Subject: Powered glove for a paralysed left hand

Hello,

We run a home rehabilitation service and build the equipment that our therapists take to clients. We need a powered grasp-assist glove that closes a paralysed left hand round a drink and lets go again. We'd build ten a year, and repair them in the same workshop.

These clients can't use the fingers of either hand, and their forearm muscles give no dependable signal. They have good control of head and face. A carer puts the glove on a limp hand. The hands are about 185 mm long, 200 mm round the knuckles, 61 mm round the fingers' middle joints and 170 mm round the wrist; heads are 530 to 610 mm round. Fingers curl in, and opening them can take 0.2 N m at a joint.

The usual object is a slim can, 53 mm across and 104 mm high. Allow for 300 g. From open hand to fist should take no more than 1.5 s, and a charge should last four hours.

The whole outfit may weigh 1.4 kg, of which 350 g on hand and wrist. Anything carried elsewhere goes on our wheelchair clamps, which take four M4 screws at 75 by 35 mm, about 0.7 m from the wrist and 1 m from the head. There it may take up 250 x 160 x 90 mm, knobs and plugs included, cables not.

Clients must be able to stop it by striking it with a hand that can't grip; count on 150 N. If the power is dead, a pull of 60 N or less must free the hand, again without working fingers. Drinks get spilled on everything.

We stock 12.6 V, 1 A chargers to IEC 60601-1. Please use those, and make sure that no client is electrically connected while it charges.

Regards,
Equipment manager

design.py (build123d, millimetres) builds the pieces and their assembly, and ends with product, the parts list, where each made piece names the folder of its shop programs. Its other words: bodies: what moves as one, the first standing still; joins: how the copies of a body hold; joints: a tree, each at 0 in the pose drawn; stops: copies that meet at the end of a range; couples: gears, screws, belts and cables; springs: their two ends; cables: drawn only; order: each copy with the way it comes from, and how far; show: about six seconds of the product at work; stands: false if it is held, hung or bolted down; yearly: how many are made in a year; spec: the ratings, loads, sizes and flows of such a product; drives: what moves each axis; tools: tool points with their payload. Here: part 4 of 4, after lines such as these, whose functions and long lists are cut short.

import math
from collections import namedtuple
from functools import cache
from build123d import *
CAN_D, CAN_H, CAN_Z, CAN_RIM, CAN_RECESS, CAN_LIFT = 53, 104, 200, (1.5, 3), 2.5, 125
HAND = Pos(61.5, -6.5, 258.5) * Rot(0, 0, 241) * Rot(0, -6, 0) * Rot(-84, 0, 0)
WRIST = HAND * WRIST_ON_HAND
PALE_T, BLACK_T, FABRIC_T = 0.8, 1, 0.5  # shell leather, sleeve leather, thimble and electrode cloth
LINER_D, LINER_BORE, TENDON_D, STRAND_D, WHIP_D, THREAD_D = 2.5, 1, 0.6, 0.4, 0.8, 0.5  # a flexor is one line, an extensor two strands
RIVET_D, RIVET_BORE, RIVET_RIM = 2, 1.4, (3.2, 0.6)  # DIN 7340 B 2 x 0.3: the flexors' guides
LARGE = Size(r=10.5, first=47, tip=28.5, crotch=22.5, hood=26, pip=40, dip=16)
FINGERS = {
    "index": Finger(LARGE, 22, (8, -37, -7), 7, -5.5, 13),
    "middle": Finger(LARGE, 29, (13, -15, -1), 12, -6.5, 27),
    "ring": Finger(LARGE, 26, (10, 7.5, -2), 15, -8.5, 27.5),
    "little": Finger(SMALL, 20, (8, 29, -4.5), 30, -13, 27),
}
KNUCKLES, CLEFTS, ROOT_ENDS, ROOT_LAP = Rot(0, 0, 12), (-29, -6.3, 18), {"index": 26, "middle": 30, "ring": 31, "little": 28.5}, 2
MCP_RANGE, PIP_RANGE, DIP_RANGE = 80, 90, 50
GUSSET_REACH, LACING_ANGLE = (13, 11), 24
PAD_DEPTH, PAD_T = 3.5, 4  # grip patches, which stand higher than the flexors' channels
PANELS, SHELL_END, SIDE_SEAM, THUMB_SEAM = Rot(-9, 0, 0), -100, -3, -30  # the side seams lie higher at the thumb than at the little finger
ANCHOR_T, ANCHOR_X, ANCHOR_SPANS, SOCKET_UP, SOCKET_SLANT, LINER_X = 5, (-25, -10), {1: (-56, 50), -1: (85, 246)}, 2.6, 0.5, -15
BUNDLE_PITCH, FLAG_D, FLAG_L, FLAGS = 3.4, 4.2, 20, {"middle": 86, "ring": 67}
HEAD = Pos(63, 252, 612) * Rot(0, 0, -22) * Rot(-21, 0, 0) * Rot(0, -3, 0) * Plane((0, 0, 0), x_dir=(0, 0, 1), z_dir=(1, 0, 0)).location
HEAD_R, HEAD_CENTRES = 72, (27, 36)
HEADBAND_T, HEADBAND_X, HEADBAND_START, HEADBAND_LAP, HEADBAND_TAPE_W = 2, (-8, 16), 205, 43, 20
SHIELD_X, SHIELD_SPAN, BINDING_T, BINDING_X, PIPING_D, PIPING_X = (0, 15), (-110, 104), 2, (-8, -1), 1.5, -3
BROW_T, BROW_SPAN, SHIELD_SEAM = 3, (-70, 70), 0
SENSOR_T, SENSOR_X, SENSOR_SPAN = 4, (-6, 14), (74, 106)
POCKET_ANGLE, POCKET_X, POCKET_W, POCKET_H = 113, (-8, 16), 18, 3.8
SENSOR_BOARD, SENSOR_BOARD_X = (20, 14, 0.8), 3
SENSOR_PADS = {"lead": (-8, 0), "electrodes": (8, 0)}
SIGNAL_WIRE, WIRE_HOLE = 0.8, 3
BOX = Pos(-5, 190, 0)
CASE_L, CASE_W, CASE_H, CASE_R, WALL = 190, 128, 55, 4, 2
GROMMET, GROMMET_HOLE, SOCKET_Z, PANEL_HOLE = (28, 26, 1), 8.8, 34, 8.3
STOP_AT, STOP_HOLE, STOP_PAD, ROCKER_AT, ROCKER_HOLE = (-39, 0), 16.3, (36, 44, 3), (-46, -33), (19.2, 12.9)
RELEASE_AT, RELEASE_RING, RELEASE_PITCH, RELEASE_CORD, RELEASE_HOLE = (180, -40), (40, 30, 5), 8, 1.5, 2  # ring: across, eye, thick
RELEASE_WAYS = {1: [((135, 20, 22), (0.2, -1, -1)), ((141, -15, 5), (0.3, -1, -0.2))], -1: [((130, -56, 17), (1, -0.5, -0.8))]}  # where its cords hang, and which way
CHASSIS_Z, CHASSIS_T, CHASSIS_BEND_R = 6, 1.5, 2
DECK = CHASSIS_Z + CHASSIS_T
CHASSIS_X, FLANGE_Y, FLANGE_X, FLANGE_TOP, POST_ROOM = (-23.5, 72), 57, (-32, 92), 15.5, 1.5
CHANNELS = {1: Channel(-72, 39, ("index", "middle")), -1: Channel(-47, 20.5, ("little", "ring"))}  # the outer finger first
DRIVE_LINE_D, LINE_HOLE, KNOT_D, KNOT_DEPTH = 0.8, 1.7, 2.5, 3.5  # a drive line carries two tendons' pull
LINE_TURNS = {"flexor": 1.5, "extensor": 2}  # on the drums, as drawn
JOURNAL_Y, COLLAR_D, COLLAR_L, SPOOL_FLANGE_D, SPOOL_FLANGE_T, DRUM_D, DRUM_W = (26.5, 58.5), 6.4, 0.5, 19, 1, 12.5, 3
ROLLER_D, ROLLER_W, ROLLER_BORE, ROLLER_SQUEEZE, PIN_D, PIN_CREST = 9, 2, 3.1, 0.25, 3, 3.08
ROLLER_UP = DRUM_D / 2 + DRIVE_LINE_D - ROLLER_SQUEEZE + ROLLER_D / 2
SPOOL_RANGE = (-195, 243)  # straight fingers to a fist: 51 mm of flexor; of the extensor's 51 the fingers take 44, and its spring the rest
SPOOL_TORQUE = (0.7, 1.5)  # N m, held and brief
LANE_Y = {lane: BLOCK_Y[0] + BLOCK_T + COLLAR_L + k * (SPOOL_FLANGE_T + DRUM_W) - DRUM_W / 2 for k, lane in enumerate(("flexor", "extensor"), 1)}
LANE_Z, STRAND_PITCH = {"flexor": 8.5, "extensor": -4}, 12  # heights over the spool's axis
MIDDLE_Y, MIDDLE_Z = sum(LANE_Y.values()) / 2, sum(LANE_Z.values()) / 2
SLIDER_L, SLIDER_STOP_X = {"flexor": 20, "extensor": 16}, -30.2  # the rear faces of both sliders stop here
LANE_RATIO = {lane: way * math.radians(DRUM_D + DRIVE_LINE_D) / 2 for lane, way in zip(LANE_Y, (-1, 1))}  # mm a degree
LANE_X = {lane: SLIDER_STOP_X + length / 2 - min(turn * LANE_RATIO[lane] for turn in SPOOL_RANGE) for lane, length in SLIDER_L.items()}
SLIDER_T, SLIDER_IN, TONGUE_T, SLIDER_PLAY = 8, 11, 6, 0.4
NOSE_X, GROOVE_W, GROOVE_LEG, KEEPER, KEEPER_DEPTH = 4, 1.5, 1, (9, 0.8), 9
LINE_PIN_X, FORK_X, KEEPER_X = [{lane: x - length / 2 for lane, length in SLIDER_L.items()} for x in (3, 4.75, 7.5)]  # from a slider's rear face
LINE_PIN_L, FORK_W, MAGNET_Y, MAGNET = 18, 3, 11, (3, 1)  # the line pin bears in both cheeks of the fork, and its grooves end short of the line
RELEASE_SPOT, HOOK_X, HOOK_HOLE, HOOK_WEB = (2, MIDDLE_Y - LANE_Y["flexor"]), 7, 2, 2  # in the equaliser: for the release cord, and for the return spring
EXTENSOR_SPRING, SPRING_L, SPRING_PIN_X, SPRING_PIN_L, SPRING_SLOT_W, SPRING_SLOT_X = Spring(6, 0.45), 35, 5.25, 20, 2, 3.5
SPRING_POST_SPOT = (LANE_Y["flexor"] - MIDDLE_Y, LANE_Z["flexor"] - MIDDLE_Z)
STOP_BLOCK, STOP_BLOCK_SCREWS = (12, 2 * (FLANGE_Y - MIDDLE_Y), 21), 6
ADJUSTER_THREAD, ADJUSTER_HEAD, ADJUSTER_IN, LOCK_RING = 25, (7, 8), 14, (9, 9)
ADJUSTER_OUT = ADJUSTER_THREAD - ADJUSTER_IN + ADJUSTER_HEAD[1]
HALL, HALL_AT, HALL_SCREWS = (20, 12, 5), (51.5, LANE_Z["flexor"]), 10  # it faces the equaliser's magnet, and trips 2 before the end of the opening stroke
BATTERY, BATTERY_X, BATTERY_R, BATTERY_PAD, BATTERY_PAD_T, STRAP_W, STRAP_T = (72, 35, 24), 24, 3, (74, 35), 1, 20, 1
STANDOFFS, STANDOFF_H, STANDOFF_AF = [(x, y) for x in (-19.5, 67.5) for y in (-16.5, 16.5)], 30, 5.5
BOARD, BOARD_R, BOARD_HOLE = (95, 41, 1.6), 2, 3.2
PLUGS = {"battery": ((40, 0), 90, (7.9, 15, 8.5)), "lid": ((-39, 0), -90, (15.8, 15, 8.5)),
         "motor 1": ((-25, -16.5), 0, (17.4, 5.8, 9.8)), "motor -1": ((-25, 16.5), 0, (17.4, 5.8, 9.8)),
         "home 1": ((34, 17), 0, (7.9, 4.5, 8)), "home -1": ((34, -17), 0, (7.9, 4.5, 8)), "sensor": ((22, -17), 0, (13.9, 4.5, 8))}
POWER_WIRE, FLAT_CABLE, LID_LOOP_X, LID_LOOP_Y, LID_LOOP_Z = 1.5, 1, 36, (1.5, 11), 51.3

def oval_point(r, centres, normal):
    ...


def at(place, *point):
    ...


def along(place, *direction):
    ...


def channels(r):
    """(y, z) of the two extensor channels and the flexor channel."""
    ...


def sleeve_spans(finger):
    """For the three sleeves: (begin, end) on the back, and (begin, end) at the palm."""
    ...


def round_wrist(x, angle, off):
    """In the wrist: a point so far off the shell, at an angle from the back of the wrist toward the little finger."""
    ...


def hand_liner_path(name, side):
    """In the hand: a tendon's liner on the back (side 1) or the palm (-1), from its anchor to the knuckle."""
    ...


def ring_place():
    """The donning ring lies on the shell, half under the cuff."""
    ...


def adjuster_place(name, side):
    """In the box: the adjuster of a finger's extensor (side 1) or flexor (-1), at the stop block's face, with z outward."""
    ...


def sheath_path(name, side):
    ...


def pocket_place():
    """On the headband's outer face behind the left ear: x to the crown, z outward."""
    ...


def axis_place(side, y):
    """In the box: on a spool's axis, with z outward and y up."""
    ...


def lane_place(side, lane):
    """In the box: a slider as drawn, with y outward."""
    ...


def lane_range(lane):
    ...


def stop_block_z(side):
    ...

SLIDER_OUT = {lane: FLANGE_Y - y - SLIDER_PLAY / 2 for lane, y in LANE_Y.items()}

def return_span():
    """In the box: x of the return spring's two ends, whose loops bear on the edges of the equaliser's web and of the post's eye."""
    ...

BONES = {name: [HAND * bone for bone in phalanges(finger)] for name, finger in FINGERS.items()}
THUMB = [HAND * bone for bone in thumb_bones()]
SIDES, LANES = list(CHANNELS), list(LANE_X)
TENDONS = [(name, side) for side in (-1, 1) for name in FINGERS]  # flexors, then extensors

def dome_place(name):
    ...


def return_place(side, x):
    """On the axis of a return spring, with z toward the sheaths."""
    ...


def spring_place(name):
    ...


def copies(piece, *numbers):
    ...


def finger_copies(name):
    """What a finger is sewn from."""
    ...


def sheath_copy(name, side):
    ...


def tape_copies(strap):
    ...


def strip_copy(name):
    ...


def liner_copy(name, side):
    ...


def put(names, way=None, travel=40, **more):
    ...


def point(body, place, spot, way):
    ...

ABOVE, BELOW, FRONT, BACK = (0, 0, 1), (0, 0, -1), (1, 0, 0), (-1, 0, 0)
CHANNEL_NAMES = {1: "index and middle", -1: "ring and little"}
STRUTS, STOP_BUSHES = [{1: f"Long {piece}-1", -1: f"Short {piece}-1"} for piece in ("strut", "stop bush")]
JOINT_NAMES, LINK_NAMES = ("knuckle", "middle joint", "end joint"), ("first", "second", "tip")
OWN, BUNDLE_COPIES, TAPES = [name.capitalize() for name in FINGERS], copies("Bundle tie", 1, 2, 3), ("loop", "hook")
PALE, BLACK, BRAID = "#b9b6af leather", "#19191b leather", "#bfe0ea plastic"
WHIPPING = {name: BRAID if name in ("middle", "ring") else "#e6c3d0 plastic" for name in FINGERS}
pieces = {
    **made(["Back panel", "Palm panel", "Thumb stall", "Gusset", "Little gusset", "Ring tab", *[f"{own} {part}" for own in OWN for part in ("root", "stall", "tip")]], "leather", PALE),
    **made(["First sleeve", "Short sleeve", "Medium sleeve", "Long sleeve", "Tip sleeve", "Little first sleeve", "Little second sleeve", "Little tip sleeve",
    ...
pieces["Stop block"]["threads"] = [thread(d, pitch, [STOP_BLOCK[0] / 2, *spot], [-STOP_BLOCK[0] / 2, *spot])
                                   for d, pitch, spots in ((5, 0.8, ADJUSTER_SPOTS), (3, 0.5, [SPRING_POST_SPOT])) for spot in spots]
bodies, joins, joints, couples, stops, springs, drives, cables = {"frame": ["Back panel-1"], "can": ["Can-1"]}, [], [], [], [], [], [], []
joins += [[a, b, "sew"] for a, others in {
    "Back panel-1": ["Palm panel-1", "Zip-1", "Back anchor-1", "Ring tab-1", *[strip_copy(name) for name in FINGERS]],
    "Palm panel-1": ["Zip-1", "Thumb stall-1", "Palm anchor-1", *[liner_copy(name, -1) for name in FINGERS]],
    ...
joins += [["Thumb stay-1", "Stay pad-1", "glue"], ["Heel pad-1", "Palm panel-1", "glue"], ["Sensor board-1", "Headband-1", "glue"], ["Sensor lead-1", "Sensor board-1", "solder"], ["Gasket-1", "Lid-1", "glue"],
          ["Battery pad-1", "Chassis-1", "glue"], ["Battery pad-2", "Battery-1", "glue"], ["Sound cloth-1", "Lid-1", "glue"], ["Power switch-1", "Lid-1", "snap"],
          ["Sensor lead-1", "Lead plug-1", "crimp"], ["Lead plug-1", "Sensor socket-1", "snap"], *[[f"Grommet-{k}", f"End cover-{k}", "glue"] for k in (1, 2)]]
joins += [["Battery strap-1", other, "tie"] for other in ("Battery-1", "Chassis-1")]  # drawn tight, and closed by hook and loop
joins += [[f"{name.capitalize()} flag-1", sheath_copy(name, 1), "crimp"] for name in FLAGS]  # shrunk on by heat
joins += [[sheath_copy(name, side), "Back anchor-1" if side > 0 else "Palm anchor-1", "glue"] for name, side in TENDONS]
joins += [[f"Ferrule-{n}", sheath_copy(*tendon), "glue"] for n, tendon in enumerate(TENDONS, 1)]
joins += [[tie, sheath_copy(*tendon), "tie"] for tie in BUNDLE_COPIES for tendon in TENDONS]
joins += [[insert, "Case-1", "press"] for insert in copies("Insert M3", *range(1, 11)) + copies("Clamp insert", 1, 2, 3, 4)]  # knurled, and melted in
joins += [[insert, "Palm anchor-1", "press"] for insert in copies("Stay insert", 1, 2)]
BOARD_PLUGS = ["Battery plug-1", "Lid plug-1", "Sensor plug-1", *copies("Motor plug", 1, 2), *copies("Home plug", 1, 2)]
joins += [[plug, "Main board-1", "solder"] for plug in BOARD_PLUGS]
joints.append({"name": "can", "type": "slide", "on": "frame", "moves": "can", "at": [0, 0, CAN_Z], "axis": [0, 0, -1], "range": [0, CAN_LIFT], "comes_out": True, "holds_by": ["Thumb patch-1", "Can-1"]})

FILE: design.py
# The two drives: gearmotor, coupling, spool, an equaliser for the flexors and a spring yoke for the extensors.
# 1.5 N m pull the drive line with 226 N. Each flexor gets 110 N, 66 N after its sheath and 53 N after the palm's liner, and presses the fingertip with 13 N (6 N at 0.7 N m).
# Opening is limited to 0.63 N m, 95 N on the yoke. After 7 mm of take-up each extensor is pulled directly: 47 N at the box and 23 N at the hand, 0.26 N m a joint all the way to straight.
# The adjusters are set so that both tails are just taut at the home switch; if a finger stays bent, the motor stalls short of the switch, and the buzzer sounds.
for k, (side, channel) in enumerate(CHANNELS.items(), 1):
    pair, title, block = (2 * k - 1, 2 * k), CHANNEL_NAMES[side], "Tall block" if side > 0 else "Short block"
    bodies[f"{title} spool"] = [f"Spool-{k}", f"Motor shaft-{k}", f"Coupling-{k}", *copies("Coupling screw", *pair), *copies("Pinch screw", *pair), *copies("Inner ring", *pair)]
    joints.append({"name": f"{title} spool", "type": "hinge", "on": "frame", "moves": f"{title} spool", "at": list(at(BOX * axis_place(side, MIDDLE_Y), 0, 0, 0)), "axis": [0, -1, 0], "range": list(SPOOL_RANGE)})
    drives.append({"joint": f"{title} spool", "by": [f"Gearmotor-{k}", f"Motor shaft-{k}"], "rated": SPOOL_TORQUE[0], "peak": SPOOL_TORQUE[1], "speed": 450, "brake": False})
    for n, (ring, lane) in zip(pair, enumerate(LANES, 1)):
        runner, roller_name = f"Equaliser-{k}" if lane == "flexor" else f"Spring yoke-{k}", f"{title} roller" if lane == "flexor" else f"{title} outer roller"
        bodies[roller_name] = [f"Slack roller-{n}"]
        joints.append({"name": roller_name, "type": "hinge", "on": "frame", "moves": roller_name, "at": list(at(BOX * axis_place(side, LANE_Y[lane]), 0, ROLLER_UP, 0)), "axis": [0, 1, 0]})
        joins += [[f"Outer ring-{n}", f"{block}-{ring}", "press"], [f"Inner ring-{n}", f"Spool-{k}", "press"], [f"Line pin-{n}", runner, "press"]]
        carried = [f"Magnet-{k}"] if lane == "flexor" else [f"Spring pin-{k}", *copies("Extensor spring", *pair)]
        bodies[f"{title} {lane}"] = [runner, f"Line pin-{n}", f"Keeper washer-{n}", f"Keeper screw-{n}", *carried]
        joints.append({"name": f"{title} {lane}", "type": "slide", "on": "frame", "moves": f"{title} {lane}", "at": list(at(BOX * lane_place(side, lane), 0, SLIDER_OUT[lane] + CHASSIS_T / 2, 0)), "axis": [1, 0, 0], "range": lane_range(lane)})
        couples.append({"follows": f"{title} {lane}", "drive": f"{title} spool", "ratio": LANE_RATIO[lane], "cable": True, "drum": f"Spool-{k}"})
        stops += [{"joint": f"{title} {lane}", "at": end, "between": [runner, "Chassis-1"]} for end in lane_range(lane)]
        stops.append({"joint": f"{title} {lane}", "at": lane_range(lane)[0], "between": [runner, STOP_BUSHES[side]]})
        # The drive line: from its knot in the drum, round the drum, to an eye round the line pin. Its turns wind on and off, but are drawn standing
        way, r = 1 if lane == "flexor" else -1, (DRUM_D + DRIVE_LINE_D) / 2
        drum, wound, at_pin = BOX * Pos(channel.x, side * LANE_Y[lane], channel.z), round(360 * LINE_TURNS[lane]), BOX * lane_place(side, lane) * Pos(LINE_PIN_X[lane], 0, 0)
        turns = [point("frame", drum * Rot(0, way * (angle - wound), 0), (0, side * way * DRIVE_LINE_D * (wound / 2 - angle) / 360, way * r), (1, 0, 0)) for angle in range(0, wound + 1, 45)]
        throat = point(f"{title} {lane}", at_pin, (-2 * PIN_D, 0, 0), (1, 0, 0))
        eye = [point(f"{title} {lane}", at_pin * Rot(0, angle, 0), (0, 0, (PIN_D + DRIVE_LINE_D) / 2), (1, 0, 0)) for angle in range(0, 181, 45)]
        cables.append({"d": DRIVE_LINE_D, "finish": BRAID, "through": [[f"{title} spool", *turns[0][1:]], *turns[1:], throat, *eye, [*throat[:2], [-1, 0, 0]]]})
    joins += [[f"Roller pin-{k}", f"{block}-2", "press"], [f"Spring pin-{k}", f"Spring yoke-{k}", "press"], *[[f"Coupling-{k}", f"{shaft}-{k}", "clamp"] for shaft in ("Motor shaft", "Spool")]]
    joins += [[spring, f"Spring pin-{k}", "linked"] for spring in copies("Extensor spring", *pair)]
    joins.append([f"Magnet-{k}", f"Equaliser-{k}", "press"])  # the acetal is then staked over its rim with a hot iron
    joins.append([STOP_BUSHES[side], STRUTS[side], "glue"])  # retaining compound keeps it against the bearing block, which takes its load
    hook, post = [list(return_place(side, x).position) for x in return_span()]
    springs.append({"copy": f"Return spring-{k}", "from": ["frame", post], "to": [f"{title} flexor", hook]})

# The release cord, a stiff nylon monofilament, is knotted on top of each equaliser, and slides through the stop blocks as they move. It runs through the ring, which shares out the pull
halves = []
for side, title in CHANNEL_NAMES.items():
    middle, knot, ring = BOX * Pos(0, side * MIDDLE_Y, stop_block_z(side)), LANE_X["flexor"] + RELEASE_SPOT[0], BOX * Pos(*RELEASE_AT, RELEASE_RING[2] / 2)
    halves.append([*[point(f"{title} flexor", middle, (knot, 0, SPRING_POST_SPOT[1] + z), BELOW) for z in (SLIDER_T / 2 + 1, 0.5 - SLIDER_T / 2)],
                   point(f"{title} flexor", middle, (knot + 3, 0, 0), FRONT), *[point("frame", middle, (x, 0, 0), FRONT) for x in (FLANGE_X[1] - STOP_BLOCK[0], FLANGE_X[1] + ADJUSTER_OUT)],
                   *[point("frame", BOX, spot, way) for spot, way in RELEASE_WAYS[side]], *[point("frame", ring, (-d / 2, side * RELEASE_PITCH / 2, 0), FRONT) for d in RELEASE_RING[:2]]])
bight = point("frame", ring, ((RELEASE_PITCH - RELEASE_RING[1]) / 2, 0, 0), (0, -1, 0))
cables.append({"d": RELEASE_CORD, "finish": "#c81e1e plastic", "through": [*halves[0], bight, *[[body, spot, [-v for v in way]] for body, spot, way in halves[1][::-1]]]})

# The fingers. The wearer's joints are their axes; the shell folds over each, and one flexor bends all three.
# Each tendon ends in an eye, spliced round a bar-tack through tip sleeve, shell and thimble
for k, (name, finger) in enumerate(FINGERS.items(), 1):
    part, size, bones = finger_copies(name), finger.size, BONES[name]
    side = next(s for s, channel in CHANNELS.items() if name in channel.fingers)
    title, links = CHANNEL_NAMES[side], [f"{name} {link}" for link in LINK_NAMES]
    bodies[links[0]] = [part["first sleeve"], part["root"], part["stall"], part["first guide"], *part["first liners"]]
    bodies[links[1]] = [part["second sleeve"], part["gusset"], part["second guide"], *part["second liners"]]
    bodies[links[2]] = [part["tip sleeve"], part["tip"], part["thimble"], part["grip patch"]]
    joins += [[part[a], part[b], "sew"] for a, b in (("root", "first sleeve"), ("stall", "first sleeve"), ("gusset", "first sleeve"), ("gusset", "second sleeve"),
                                                     ("tip", "second sleeve"), ("tip", "tip sleeve"), ("tip", "thimble"), ("tip", "grip patch"))]
    joins += [[part["root"], f"{face} panel-1", "sew"] for face in ("Back", "Palm")]
    joins += [[tube, part[f"{link} sleeve"], "sew"] for link in LINK_NAMES[:2] for tube in part[f"{link} liners"]]
    joins += [[part[f"{link} guide"], part[f"{link} sleeve"], "stake"] for link in LINK_NAMES[:2]]
    for j, (drawn, most, folds) in enumerate(zip((finger.mcp, size.pip, size.dip), (MCP_RANGE, PIP_RANGE, DIP_RANGE), ("root", "gusset", "tip"))):
        joints.append({"name": f"{name} {JOINT_NAMES[j]}", "type": "hinge", "on": links[j - 1] if j else "frame", "moves": links[j],
                       "at": list(bones[j].position), "axis": list(along(bones[j], 0, 1, 0)), "range": [-drawn, most - drawn], "flexes": part[folds]})
        couples.append({"follows": f"{name} {JOINT_NAMES[j]}", "drive": f"{title} flexor", "ratio": -drawn / lane_range("flexor")[1], "cable": True})
    for way, lane in ((-1, "flexor"), (1, "extensor")):
        slide, body = BOX * lane_place(side, lane), f"{title} {lane}"
        strand = 1 - 2 * CHANNELS[side].fingers.index(name)
        path, tube = sheath_path(name, way), HAND * hand_liner_path(name, way)
        run = [(at(BOX * adjuster_place(name, way), 0, 0, -ADJUSTER_IN - 1), Vector(FRONT))]
        run += [(edge @ (i / count), -(edge % (i / count))) for edge in path.order_edges()[::-1] for count in [math.ceil(edge.length / 10)] for i in range(count, 0, -1)]
        run += [(tube @ (i / 10), tube % (i / 10)) for i in range(11)]
        for hand, (y, z) in zip((-way, way), channels(size.r)[:2] if way > 0 else channels(size.r)[2:]):
            if way > 0:
                # An extensor is one line, doubled round the spring pin. Both strands run side by side, with no splice, up to their own channels; inside the spring they hang slack
                spring, aside = spring_place(name), hand * STRAND_D / 2
                fold = [point(body, spring * Pos(0, 0, PIN_D / 2) * Rot(0, hand * angle, 0), (0, STRAND_D + aside / 2, -(PIN_D + STRAND_D) / 2), (-hand, 0, 0)) for angle in (0, 45, 90)]
                fold += [point(body, spring * Rot(0, 0, 90 * (hand + turn)), (-EXTENSOR_SPRING.d / 4, 0, EXTENSOR_SPRING.d + (SPRING_L - 2 * EXTENSOR_SPRING.d) * (turn - 1) / 12),
                               (0, -1, 0.8)) for turn in range(1, 14)]
                fold.append(point(body, spring, (0, aside, SPRING_L + 1), (0, 0, 1)))
            else:
                fold, aside = [point(body, slide * Pos(NOSE_X, 0, 0) * Rot(0, 0, -strand * angle), (-STRAND_PITCH / 2, 0, 0), (0, strand, 0)) for angle in (0, 45, 90)], 0
                fold.append(point(body, slide, (SLIDER_L[lane] / 2, strand * STRAND_PITCH / 2, 0), (1, 0, 0)))
            line, across = [], along(bones[0], 0, 1, 0)
            for spot, heading in run[::-1]:
                across = (across - heading * across.dot(heading)).normalized()
                line.insert(0, ["frame", list(spot + across * aside), list(heading)])
            rims = [(-RIVET_RIM[1], RIVET_RIM[1]) if way < 0 and j < 2 else (0, 0) for j in range(3)]
            over = [point(links[j], bones[j], (x + rim, y, z), (1, 0, 0)) for j in range(3) for x, rim in zip(sleeve_spans(finger)[j][way < 0], rims[j])]
            cables.append({"d": STRAND_D if way > 0 else TENDON_D, "finish": BRAID, "through": fold + line + over})
    # At the mouths of the sleeves' channels, a loop of thread holds each extensor down on the shell
    for j, x in [(j, x + way * WHIP_D / 2) for j in range(3) for x, way in zip(sleeve_spans(finger)[j][0], (-1, 1))][:-1]:
        mouths = [bones[j] * Pos(x, y, z) * Rot(-math.degrees(math.atan2(y, z)), 0, 0) for y, z in channels(size.r)[:2]]
        cables.append({"d": WHIP_D, "finish": WHIPPING[name], "through": [point(links[j], mouth * Rot(angle, 0, 0), (0, 0, (LINER_D + WHIP_D) / 2), (0, 1, 0))
                                                                          for mouth in mouths for angle in (110, 55, 0, -55, -110)]})
    # Over the middle joint, both strands are laced down to the gusset, criss-cross
    for hand in (-1, 1):
        cables.append({"d": THREAD_D, "finish": WHIPPING[name], "through": [
            point(links[1], bones[1] * Rot(0, -size.pip * i / 6, 0) * Rot(hand * LACING_ANGLE * math.cos(i * math.pi / 2), 0, 0), (0, 0, size.r + LINER_D * (0.8 if i % 2 else 0.35)),
                  (-1, 3 * hand * math.sin(i * math.pi / 2), 0)) for i in range(7)]})
# The shield's seam, at the middle of the forehead
cables.append({"d": THREAD_D, "finish": "#a9a499 fabric", "through": [point("frame", HEAD, (x, *oval_point(HEAD_R + HEADBAND_T + FABRIC_T, HEAD_CENTRES, SHIELD_SEAM)), FRONT) for x in SHIELD_X]})

# Supply rails:
#   11.1 V, 3.1 A at most: battery, 3.15 A fuse, power switch; from there the regulator, and through the stop button and a fast 1.6 A fuse each, both motor drivers
#   3.3 V, 60 mA: regulator; controller, encoders, home switches, and through a resistor the sensor board
# Each gearmotor (2.3 ohm, 1.02 N m an ampere): its DRV8870 (3.6 A) and two encoder inputs, by a six-way flat cable. The driver chops on its own 220 milliohm shunt,
# whatever the controller does: at 1.5 A to close, which the 3.3 V rail sets, and at 0.62 A to open. If a driver fails shorted, the stalled motor's 4.5 A blow its own fuse.
# The release ring runs both motors as generators. With the stop button or the power switch open, an SMAJ13A on the motors' rail holds it to 16 V.
# Each home switch: one input, by a three-way flat cable. Stop button and power switch: two wires each to the lid plug.
# Bite sensor: AD7151 on the sensor board, by I2C through the sensor lead and four pins of the M8 socket; supply, SDA and SCL each have a series resistor and a clamp.
# A medical 12.6 V 1 A charger (IEC 60601-1) feeds the socket's other two pins, so that the headband is unplugged while it charges. A 1.25 A fuse and a blocking diode
# lie between these pins and the battery's fuse and protection board, so that the socket is dead without the charger.
# There is no brake and no fan. A grip of 0.7 N m is held by 0.7 A, 1.1 W in each motor; with drivers and controller that is 3.6 W, which the walls shed at 12 K and the battery gives for 4.1 h.
def wire(d, colour, first_way, spots, last_way, place=BOX):
    inner = [Vector(b) - Vector(a) for a, b in zip(spots, spots[2:])]
    cables.append({"d": d, "finish": f"{colour} rubber", "through": [point("frame", place, spot, tuple(way)) for spot, way in zip(spots, [first_way, *inner, last_way])]})


PLUG_Z = {name: DECK + STANDOFF_H + BOARD[2] + size[2] for name, (_, _, size) in PLUGS.items()}
PLUG_TOP = {name: (BATTERY_X + x, y, PLUG_Z[name] - 0.5) for name, ((x, y), _, _) in PLUGS.items()}
BATTERY_END, BOARD_ENDS, SIDE_ENTRY_Z = BATTERY_X + BATTERY[0] / 2, (BATTERY_X - BOARD[0] / 2, BATTERY_X + BOARD[0] / 2), PLUG_Z["lid"] - 4
for pole, colour in ((-1, "red"), (1, "black")):
    wire(POWER_WIRE, colour, (1, 0, 0), [(BATTERY_END - 0.5, 2 * pole, 26), (72, 2 * pole, 28), (77, 2 * pole, 38), (BOARD_ENDS[1] - 1, 2 * pole, SIDE_ENTRY_Z)], (-1, 0, 0))
    # The lid's wires lie over the board in a loop, 175 long, so that the lid is plugged in while it lies beside the case
    z = LID_LOOP_Z + pole * 0.8
    for way, end, last_way in ((1, [(-29, 10.5, 46.5 + 0.8 * pole), (STOP_AT[0] + 3.5, 4.3, 44.5 + 0.8 * pole)], (-0.7, -1, 0)),
                               (-1, [(-29, -10.5, 46.5 + 0.8 * pole), (-41 - pole, -14 + pole, 44 + 0.8 * pole), (ROCKER_AT[0] - 2.5 * pole, ROCKER_AT[1] + 2, 43)], (0, -1, 0))):
        out, back = [way * y for y in LID_LOOP_Y]
        loop = [(-21, out + way * (1.5 + pole), z), (-10, out, z), (LID_LOOP_X - 8, out, z), (LID_LOOP_X, out, z), (LID_LOOP_X + abs(back - out) / 2, (out + back) / 2, z),
                (LID_LOOP_X, back, z), (LID_LOOP_X - 8, back, z), (-8, back, z), (-18, back, z - 0.5)]
        wire(POWER_WIRE, "red", (-1, 0, 0), [(BOARD_ENDS[0] + 2, way * (4 + 2 * pole), SIDE_ENTRY_Z), (-27, way * (3.5 + 1.5 * pole), 47.5), *loop, *end], last_way)
wire(FLAT_CABLE, "grey", (1, 0, 0), [(-62.8, -56.5, 42), (-34, -48, 43), (-11, -30, 49), (-2, -21.5, 53.2), PLUG_TOP["motor 1"]], (0, 0, -1))
wire(FLAT_CABLE, "grey", (1, -0.5, 0), [(-38.2, 54.5, 24), (-32, 45, 25), (-26, 30, 29), (-19, 25, 43), (-6, 20, 53.2), PLUG_TOP["motor -1"]], (0, 0, -1))
for side, channel in CHANNELS.items():
    start = (HALL_AT[0] + HALL[0] / 2 - 0.5, side * (FLANGE_Y - HALL[2] / 2), channel.z + HALL_AT[1] + 4)
    rise = [(68, 50, 53.5), (69, 38, 54)] if side > 0 else [(68, -50, 38), (69, -38, 47)]
    wire(FLAT_CABLE, "grey", (1, 0, 0), [start, *rise, (62, side * 23, 53), PLUG_TOP[f"home {side}"]], (0, 0, -1))
for k, colour in enumerate(("red", "black", "white", "blue", "yellow", "green")):
    shift, (x, y, z) = k - 2.5, PLUG_TOP["sensor"]
    wire(SIGNAL_WIRE, colour, (0, -1, 0), [(CASE_L / 2 - 9.5 + 0.8 * shift, -2.8, SOCKET_Z), (81 + shift, -9 - shift, 45), (66, -7 - shift, 51), (x + 4 + 2 * shift, -10 - shift, 52), (x + 2 * shift, y, z)], (0, 0, -1))
for k, depth in enumerate((FABRIC_T / 2, SENSOR_T + 1.5 * FABRIC_T)):
    x = SENSOR_BOARD_X + SENSOR_PADS["electrodes"][0] + (k - 0.5) * 1.3
    spots = [(x, *oval_point(HEAD_R + off, HEAD_CENTRES, angle)) for off, angle in ((HEADBAND_T + 0.2, POCKET_ANGLE), (-2 - depth / 2, POCKET_ANGLE - 2.5), (-depth, SENSOR_SPAN[1] - 0.2))]
    wire(SIGNAL_WIRE, "black", (0, *(-v for v in oval_point(1, (0, 0), POCKET_ANGLE))), spots, (0, *oval_point(1, (0, 0), SENSOR_SPAN[1] - 90)), HEAD)
drain = [(x, *oval_point(HEAD_R + HEADBAND_T + off, HEAD_CENTRES, angle)) for x, off, angle in (
    (SENSOR_BOARD_X + SENSOR_PADS["lead"][0], 1.2, POCKET_ANGLE - 1.5), (-1, 1.3, POCKET_ANGLE - 5), (SHIELD_X[0] + 3, FABRIC_T, SHIELD_SPAN[1] - 1))]
wire(SIGNAL_WIRE, "black", Vector(drain[1]) - Vector(drain[0]), drain, Vector(drain[2]) - Vector(drain[1]), HEAD)  # grounds the shield, through the pocket's seam


def group(name, steps, way=None, travel=40, **more):
    return [{"group": name, "steps": steps}, put(f"@{name}", way, travel, **more)]


def channel_steps(k, side):
    pair, out, inward, block = (2 * k - 1, 2 * k), (0, side, 0), (0, -side, 0), "Tall block" if side > 0 else "Short block"
    spool = [put(f"Spool-{k}"), put([f"Inner ring-{pair[0]}", f"Outer ring-{pair[0]}"], inward, 15), put([f"Inner ring-{pair[1]}", f"Outer ring-{pair[1]}"], out, 20),
             put(f"{block}-1", inward, 15), put(f"{block}-2", out, 20), put(copies("Slack roller", *pair), ABOVE, 20), put(f"Roller pin-{k}", out, 30)]
    yoke = [put(f"Spring yoke-{k}"), put(copies("Extensor spring", *pair), FRONT, 15), put([f"Line pin-{pair[1]}", f"Spring pin-{k}"], inward, 22)]
    equaliser = [put(f"Equaliser-{k}"), put(f"Magnet-{k}", FRONT, 10), put(f"Line pin-{pair[0]}", inward, LINE_PIN_L + 2)]
    lowered, adjusters = [[0, -side * 4, 0], [0, 0, 60]], [n for n, (name, _) in enumerate(TENDONS, 1) if name in CHANNELS[side].fingers]
    return [put(f"Coupling-{k}", path=[[0, side * 9, 0], [0, 0, 50]]),
            *group(f"spool {k}", spool, path=[[0, side * 8, 0], [0, 0, 60]]),
            put(copies("Block screw", *range(4 * k - 3, 4 * k + 1)), BELOW, 12), put(copies("Pinch screw", *pair), ABOVE, 40), put(copies("Coupling screw", *pair), ABOVE, 40),
            *group(f"spring yoke {k}", yoke, path=lowered), *group(f"equaliser {k}", equaliser, path=lowered),
            put(copies("Keeper washer", *pair), out, 20), put(copies("Keeper screw", *pair), out, 20), put(f"Home switch-{k}", ABOVE, 40), put(copies("Switch screw", *pair), out, 12),
            put(STOP_BUSHES[side], ABOVE, 40), put(STRUTS[side], FRONT, 170), *group(f"stop block {k}", [put(f"Stop block-{k}"), put(f"Spring post-{k}", BACK, 10)], FRONT, 40),
            put(copies("Stop block screw", *pair), out, 20), put(f"Return spring-{k}", ABOVE, 40),
            *[step for n in adjusters for step in group(f"adjuster {n}", [put(f"Adjuster-{n}"), put(f"Lock ring-{n}", BACK, 15)], FRONT, 20)],
            *group(f"end cover {k}", [put(f"End cover-{k}"), put(f"Grommet-{k}", FRONT, 10)], FRONT, 25)]


def sheath_steps(n, sheath):
    return [put(sheath), put(f"Cap nut-{n}", BACK, 10), put(f"Ferrule-{n}", BACK, 10)]


def finger_steps(name):
    part, bones = finger_copies(name), BONES[name]
    ways = [along(bone, 1, 0, 0) for bone in bones]
    sleeves = [group(f"{name} {link} sleeve", [put(part[f"{link} sleeve"]), *[put(tube, ways[k], 50) for tube in (*part[f"{link} liners"], part[f"{link} guide"])]], ways[k], 60) for k, link in enumerate(LINK_NAMES[:2])]
    tip = [put(part["tip"]), put(part["thimble"], -ways[2], 60), put(part["tip sleeve"], ways[2], 35), put(part["grip patch"], along(bones[2], 1, 0, -1), 20)]
    return [put(part["root"]), put(part["stall"], ways[0], 30), *sleeves[0], put(part["gusset"], ways[0], 40), *sleeves[1], *group(f"{name} tip", tip, ways[1], 40)]


case_steps = [put("Case-1"), put(copies("Insert M3", *range(1, 11)), ABOVE, 60), put(copies("Clamp insert", 1, 2, 3, 4), BELOW, 10),
              put("Socket cap-1", FRONT, 15), put("Sensor socket-1", FRONT, 20), put("Panel nut-1", path=[[-14, 0, 0], [0, 0, 60]])]
drive_steps = [put("Chassis-1"), *[step for k, side in enumerate(SIDES, 1) for step in (
    put([f"Gearmotor-{k}", f"Motor shaft-{k}"], path=[[0, -side * 14, 0], [0, -side * 80, 0]]), put(copies("Motor screw", 2 * k - 1, 2 * k), path=[[0, side * 10, 0], [0, 0, 50]]))],
    *channel_steps(1, 1), *channel_steps(2, -1), put("Battery pad-1", ABOVE, 50), put("Battery-1", ABOVE, 50), put("Battery pad-2", ABOVE, 25), put("Battery strap-1", in_place="wound")]
lid_steps = [put("Lid-1"), put(["Gasket-1", "Sound cloth-1"], BELOW, 10), put(["Stop button-1", "Power switch-1"], ABOVE, 25), put("Stop button nut-1", BELOW, 20)]
splint_steps = [put("Palm anchor-1"), put(copies("Stay insert", 1, 2), along(THUMB[0], 0, 0, -1), 7), put("Thumb stay-1", along(THUMB[0], 1, 0, 0), 30),
                put(copies("Stay screw", 1, 2), along(THUMB[0], 0, 0, -1), 10), put("Stay pad-1", along(THUMB[0], 0, 0, -1), 10)]
glove_steps = [put("Back panel-1"), *[put(strip_copy(name), along(HAND, 0, 0, 1), 20) for name in FINGERS], put("Back anchor-1", along(WRIST, 0, 0, 1), 30),
               *group("donning ring", [put("Donning ring-1"), put("Ring tab-1", in_place="threaded")], along(ring_place(), 0, 0, 1), 20),
               *group("palm", [put("Palm panel-1"), put("Heel pad-1", along(HAND, 0, -1, 1), 40)], along(HAND * PANELS, 0, 0, -1), 40),
               *group("splint", splint_steps, along(WRIST, *round_wrist(0, sum(ANCHOR_SPANS[-1]) / 2, 0)), 50),
               put("Thumb stall-1", along(THUMB[1], 1, 0, 0), 50), put("Zip-1", along(HAND * PANELS, 0, -1, 0), 20),
               put(copies("Thumb band", 1, 2), in_place="wound"), put("Thumb patch-1", along(THUMB[1], 1, 0, -1), 20),
               put([liner_copy(*tendon) for tendon in TENDONS], in_place="threaded"),
               *[step for name in FINGERS for step in group(f"{name} finger", finger_steps(name), along(HAND * KNUCKLES, 1, 0, 0), 40)]]
head_steps = [put("Headband-1"), *[put(tape, along(HEAD, 1, 0, 0), 30) for tape in tape_copies("Headband")],
              *[put(f"{name}-1", along(HEAD, 1, 0, 0), 30) for name in ("Binding", "Piping", "Shield", "Brow pad", "Outer electrode", "Sensor foam", "Inner electrode")],
              put("Sensor cover-1", along(HEAD, 0, 0, -1), 15), *[put(name, along(pocket_place(), 0, 0, 1), 15) for name in ("Sensor board-1", "Pocket-1")]]
# The tendons are threaded from the fingertips once the sheaths are seated, and tied off while the drive stands open on the bench. The flags come on their sheaths
order = [*group("drive", drive_steps), *group("glove", glove_steps, ABOVE),
         *[step for n, tendon in enumerate(TENDONS, 1) for step in group(f"sheath {n}", sheath_steps(n, sheath_copy(*tendon)), FRONT, 10)],
         put([f"{name.capitalize()} flag-1" for name in FLAGS], in_place="threaded"), put(BUNDLE_COPIES, in_place="tied"), put("Release ring-1", ABOVE, 10),
         *[put(name, in_place="wound") for strap in ("Forearm band", "Cuff") for name in (f"{strap}-1", *tape_copies(strap))], put(copies("Cuff edge", 1, 2), in_place="wound"),
         *group("case", case_steps, BELOW, 60), put(copies("Standoff", 1, 2, 3, 4), ABOVE, 55),
         *group("main board", [put("Main board-1"), put(BOARD_PLUGS, ABOVE, 10)], ABOVE, 25), put(copies("Board screw", 1, 2, 3, 4), ABOVE, 25),
         *group("lid", lid_steps, ABOVE, 25), put(copies("Lid screw", *range(1, 7)), ABOVE, 12),
         *group("headband", head_steps, ABOVE), put("Lead plug-1", FRONT, 10), put("Sensor lead-1", in_place="threaded"), put("Can-1", BELOW, CAN_LIFT)]

OPEN, CLOSED = SPOOL_RANGE[0], SPOOL_RANGE[1] / 2
SPOOLS = [f"{title} spool" for title in CHANNEL_NAMES.values()]
product = {
    "name": "Tendon-driven grasp-assist glove with drive box and sensor headband",
    "yearly": 10,
    "pieces": pieces, "bodies": bodies, "joins": joins, "joints": joints, "couples": couples, "stops": stops, "springs": springs, "drives": drives, "cables": cables, "order": order,
    "tools": [{"on": "Grip patch-2", "at": list(at(dome_place("middle"), 0, 0, -LARGE.r - PAD_T)), "payload_kg": 0.3}],
    "show": [{"move": {spool: OPEN for spool in SPOOLS}, "seconds": 1.2}, {"move": {"can": CAN_LIFT}, "seconds": 0.7},
             {"move": {spool: CLOSED for spool in SPOOLS}, "seconds": 1.3}, {"move": {spool: OPEN for spool in SPOOLS}, "seconds": 1.2},
             {"move": {"can": 0}, "seconds": 0.7}, {"move": {spool: 0 for spool in SPOOLS}, "seconds": 1}],
    "stands": False,
    "spec": {"volts": 11.1, "run_hours": 4,
             "loads": [*[{"joint": spool, "newton_metres": SPOOL_TORQUE[1]} for spool in SPOOLS], {"on": "Stop button-1", "newtons": 150, "way": list(BELOW)}],
             "grams": 1050},
}
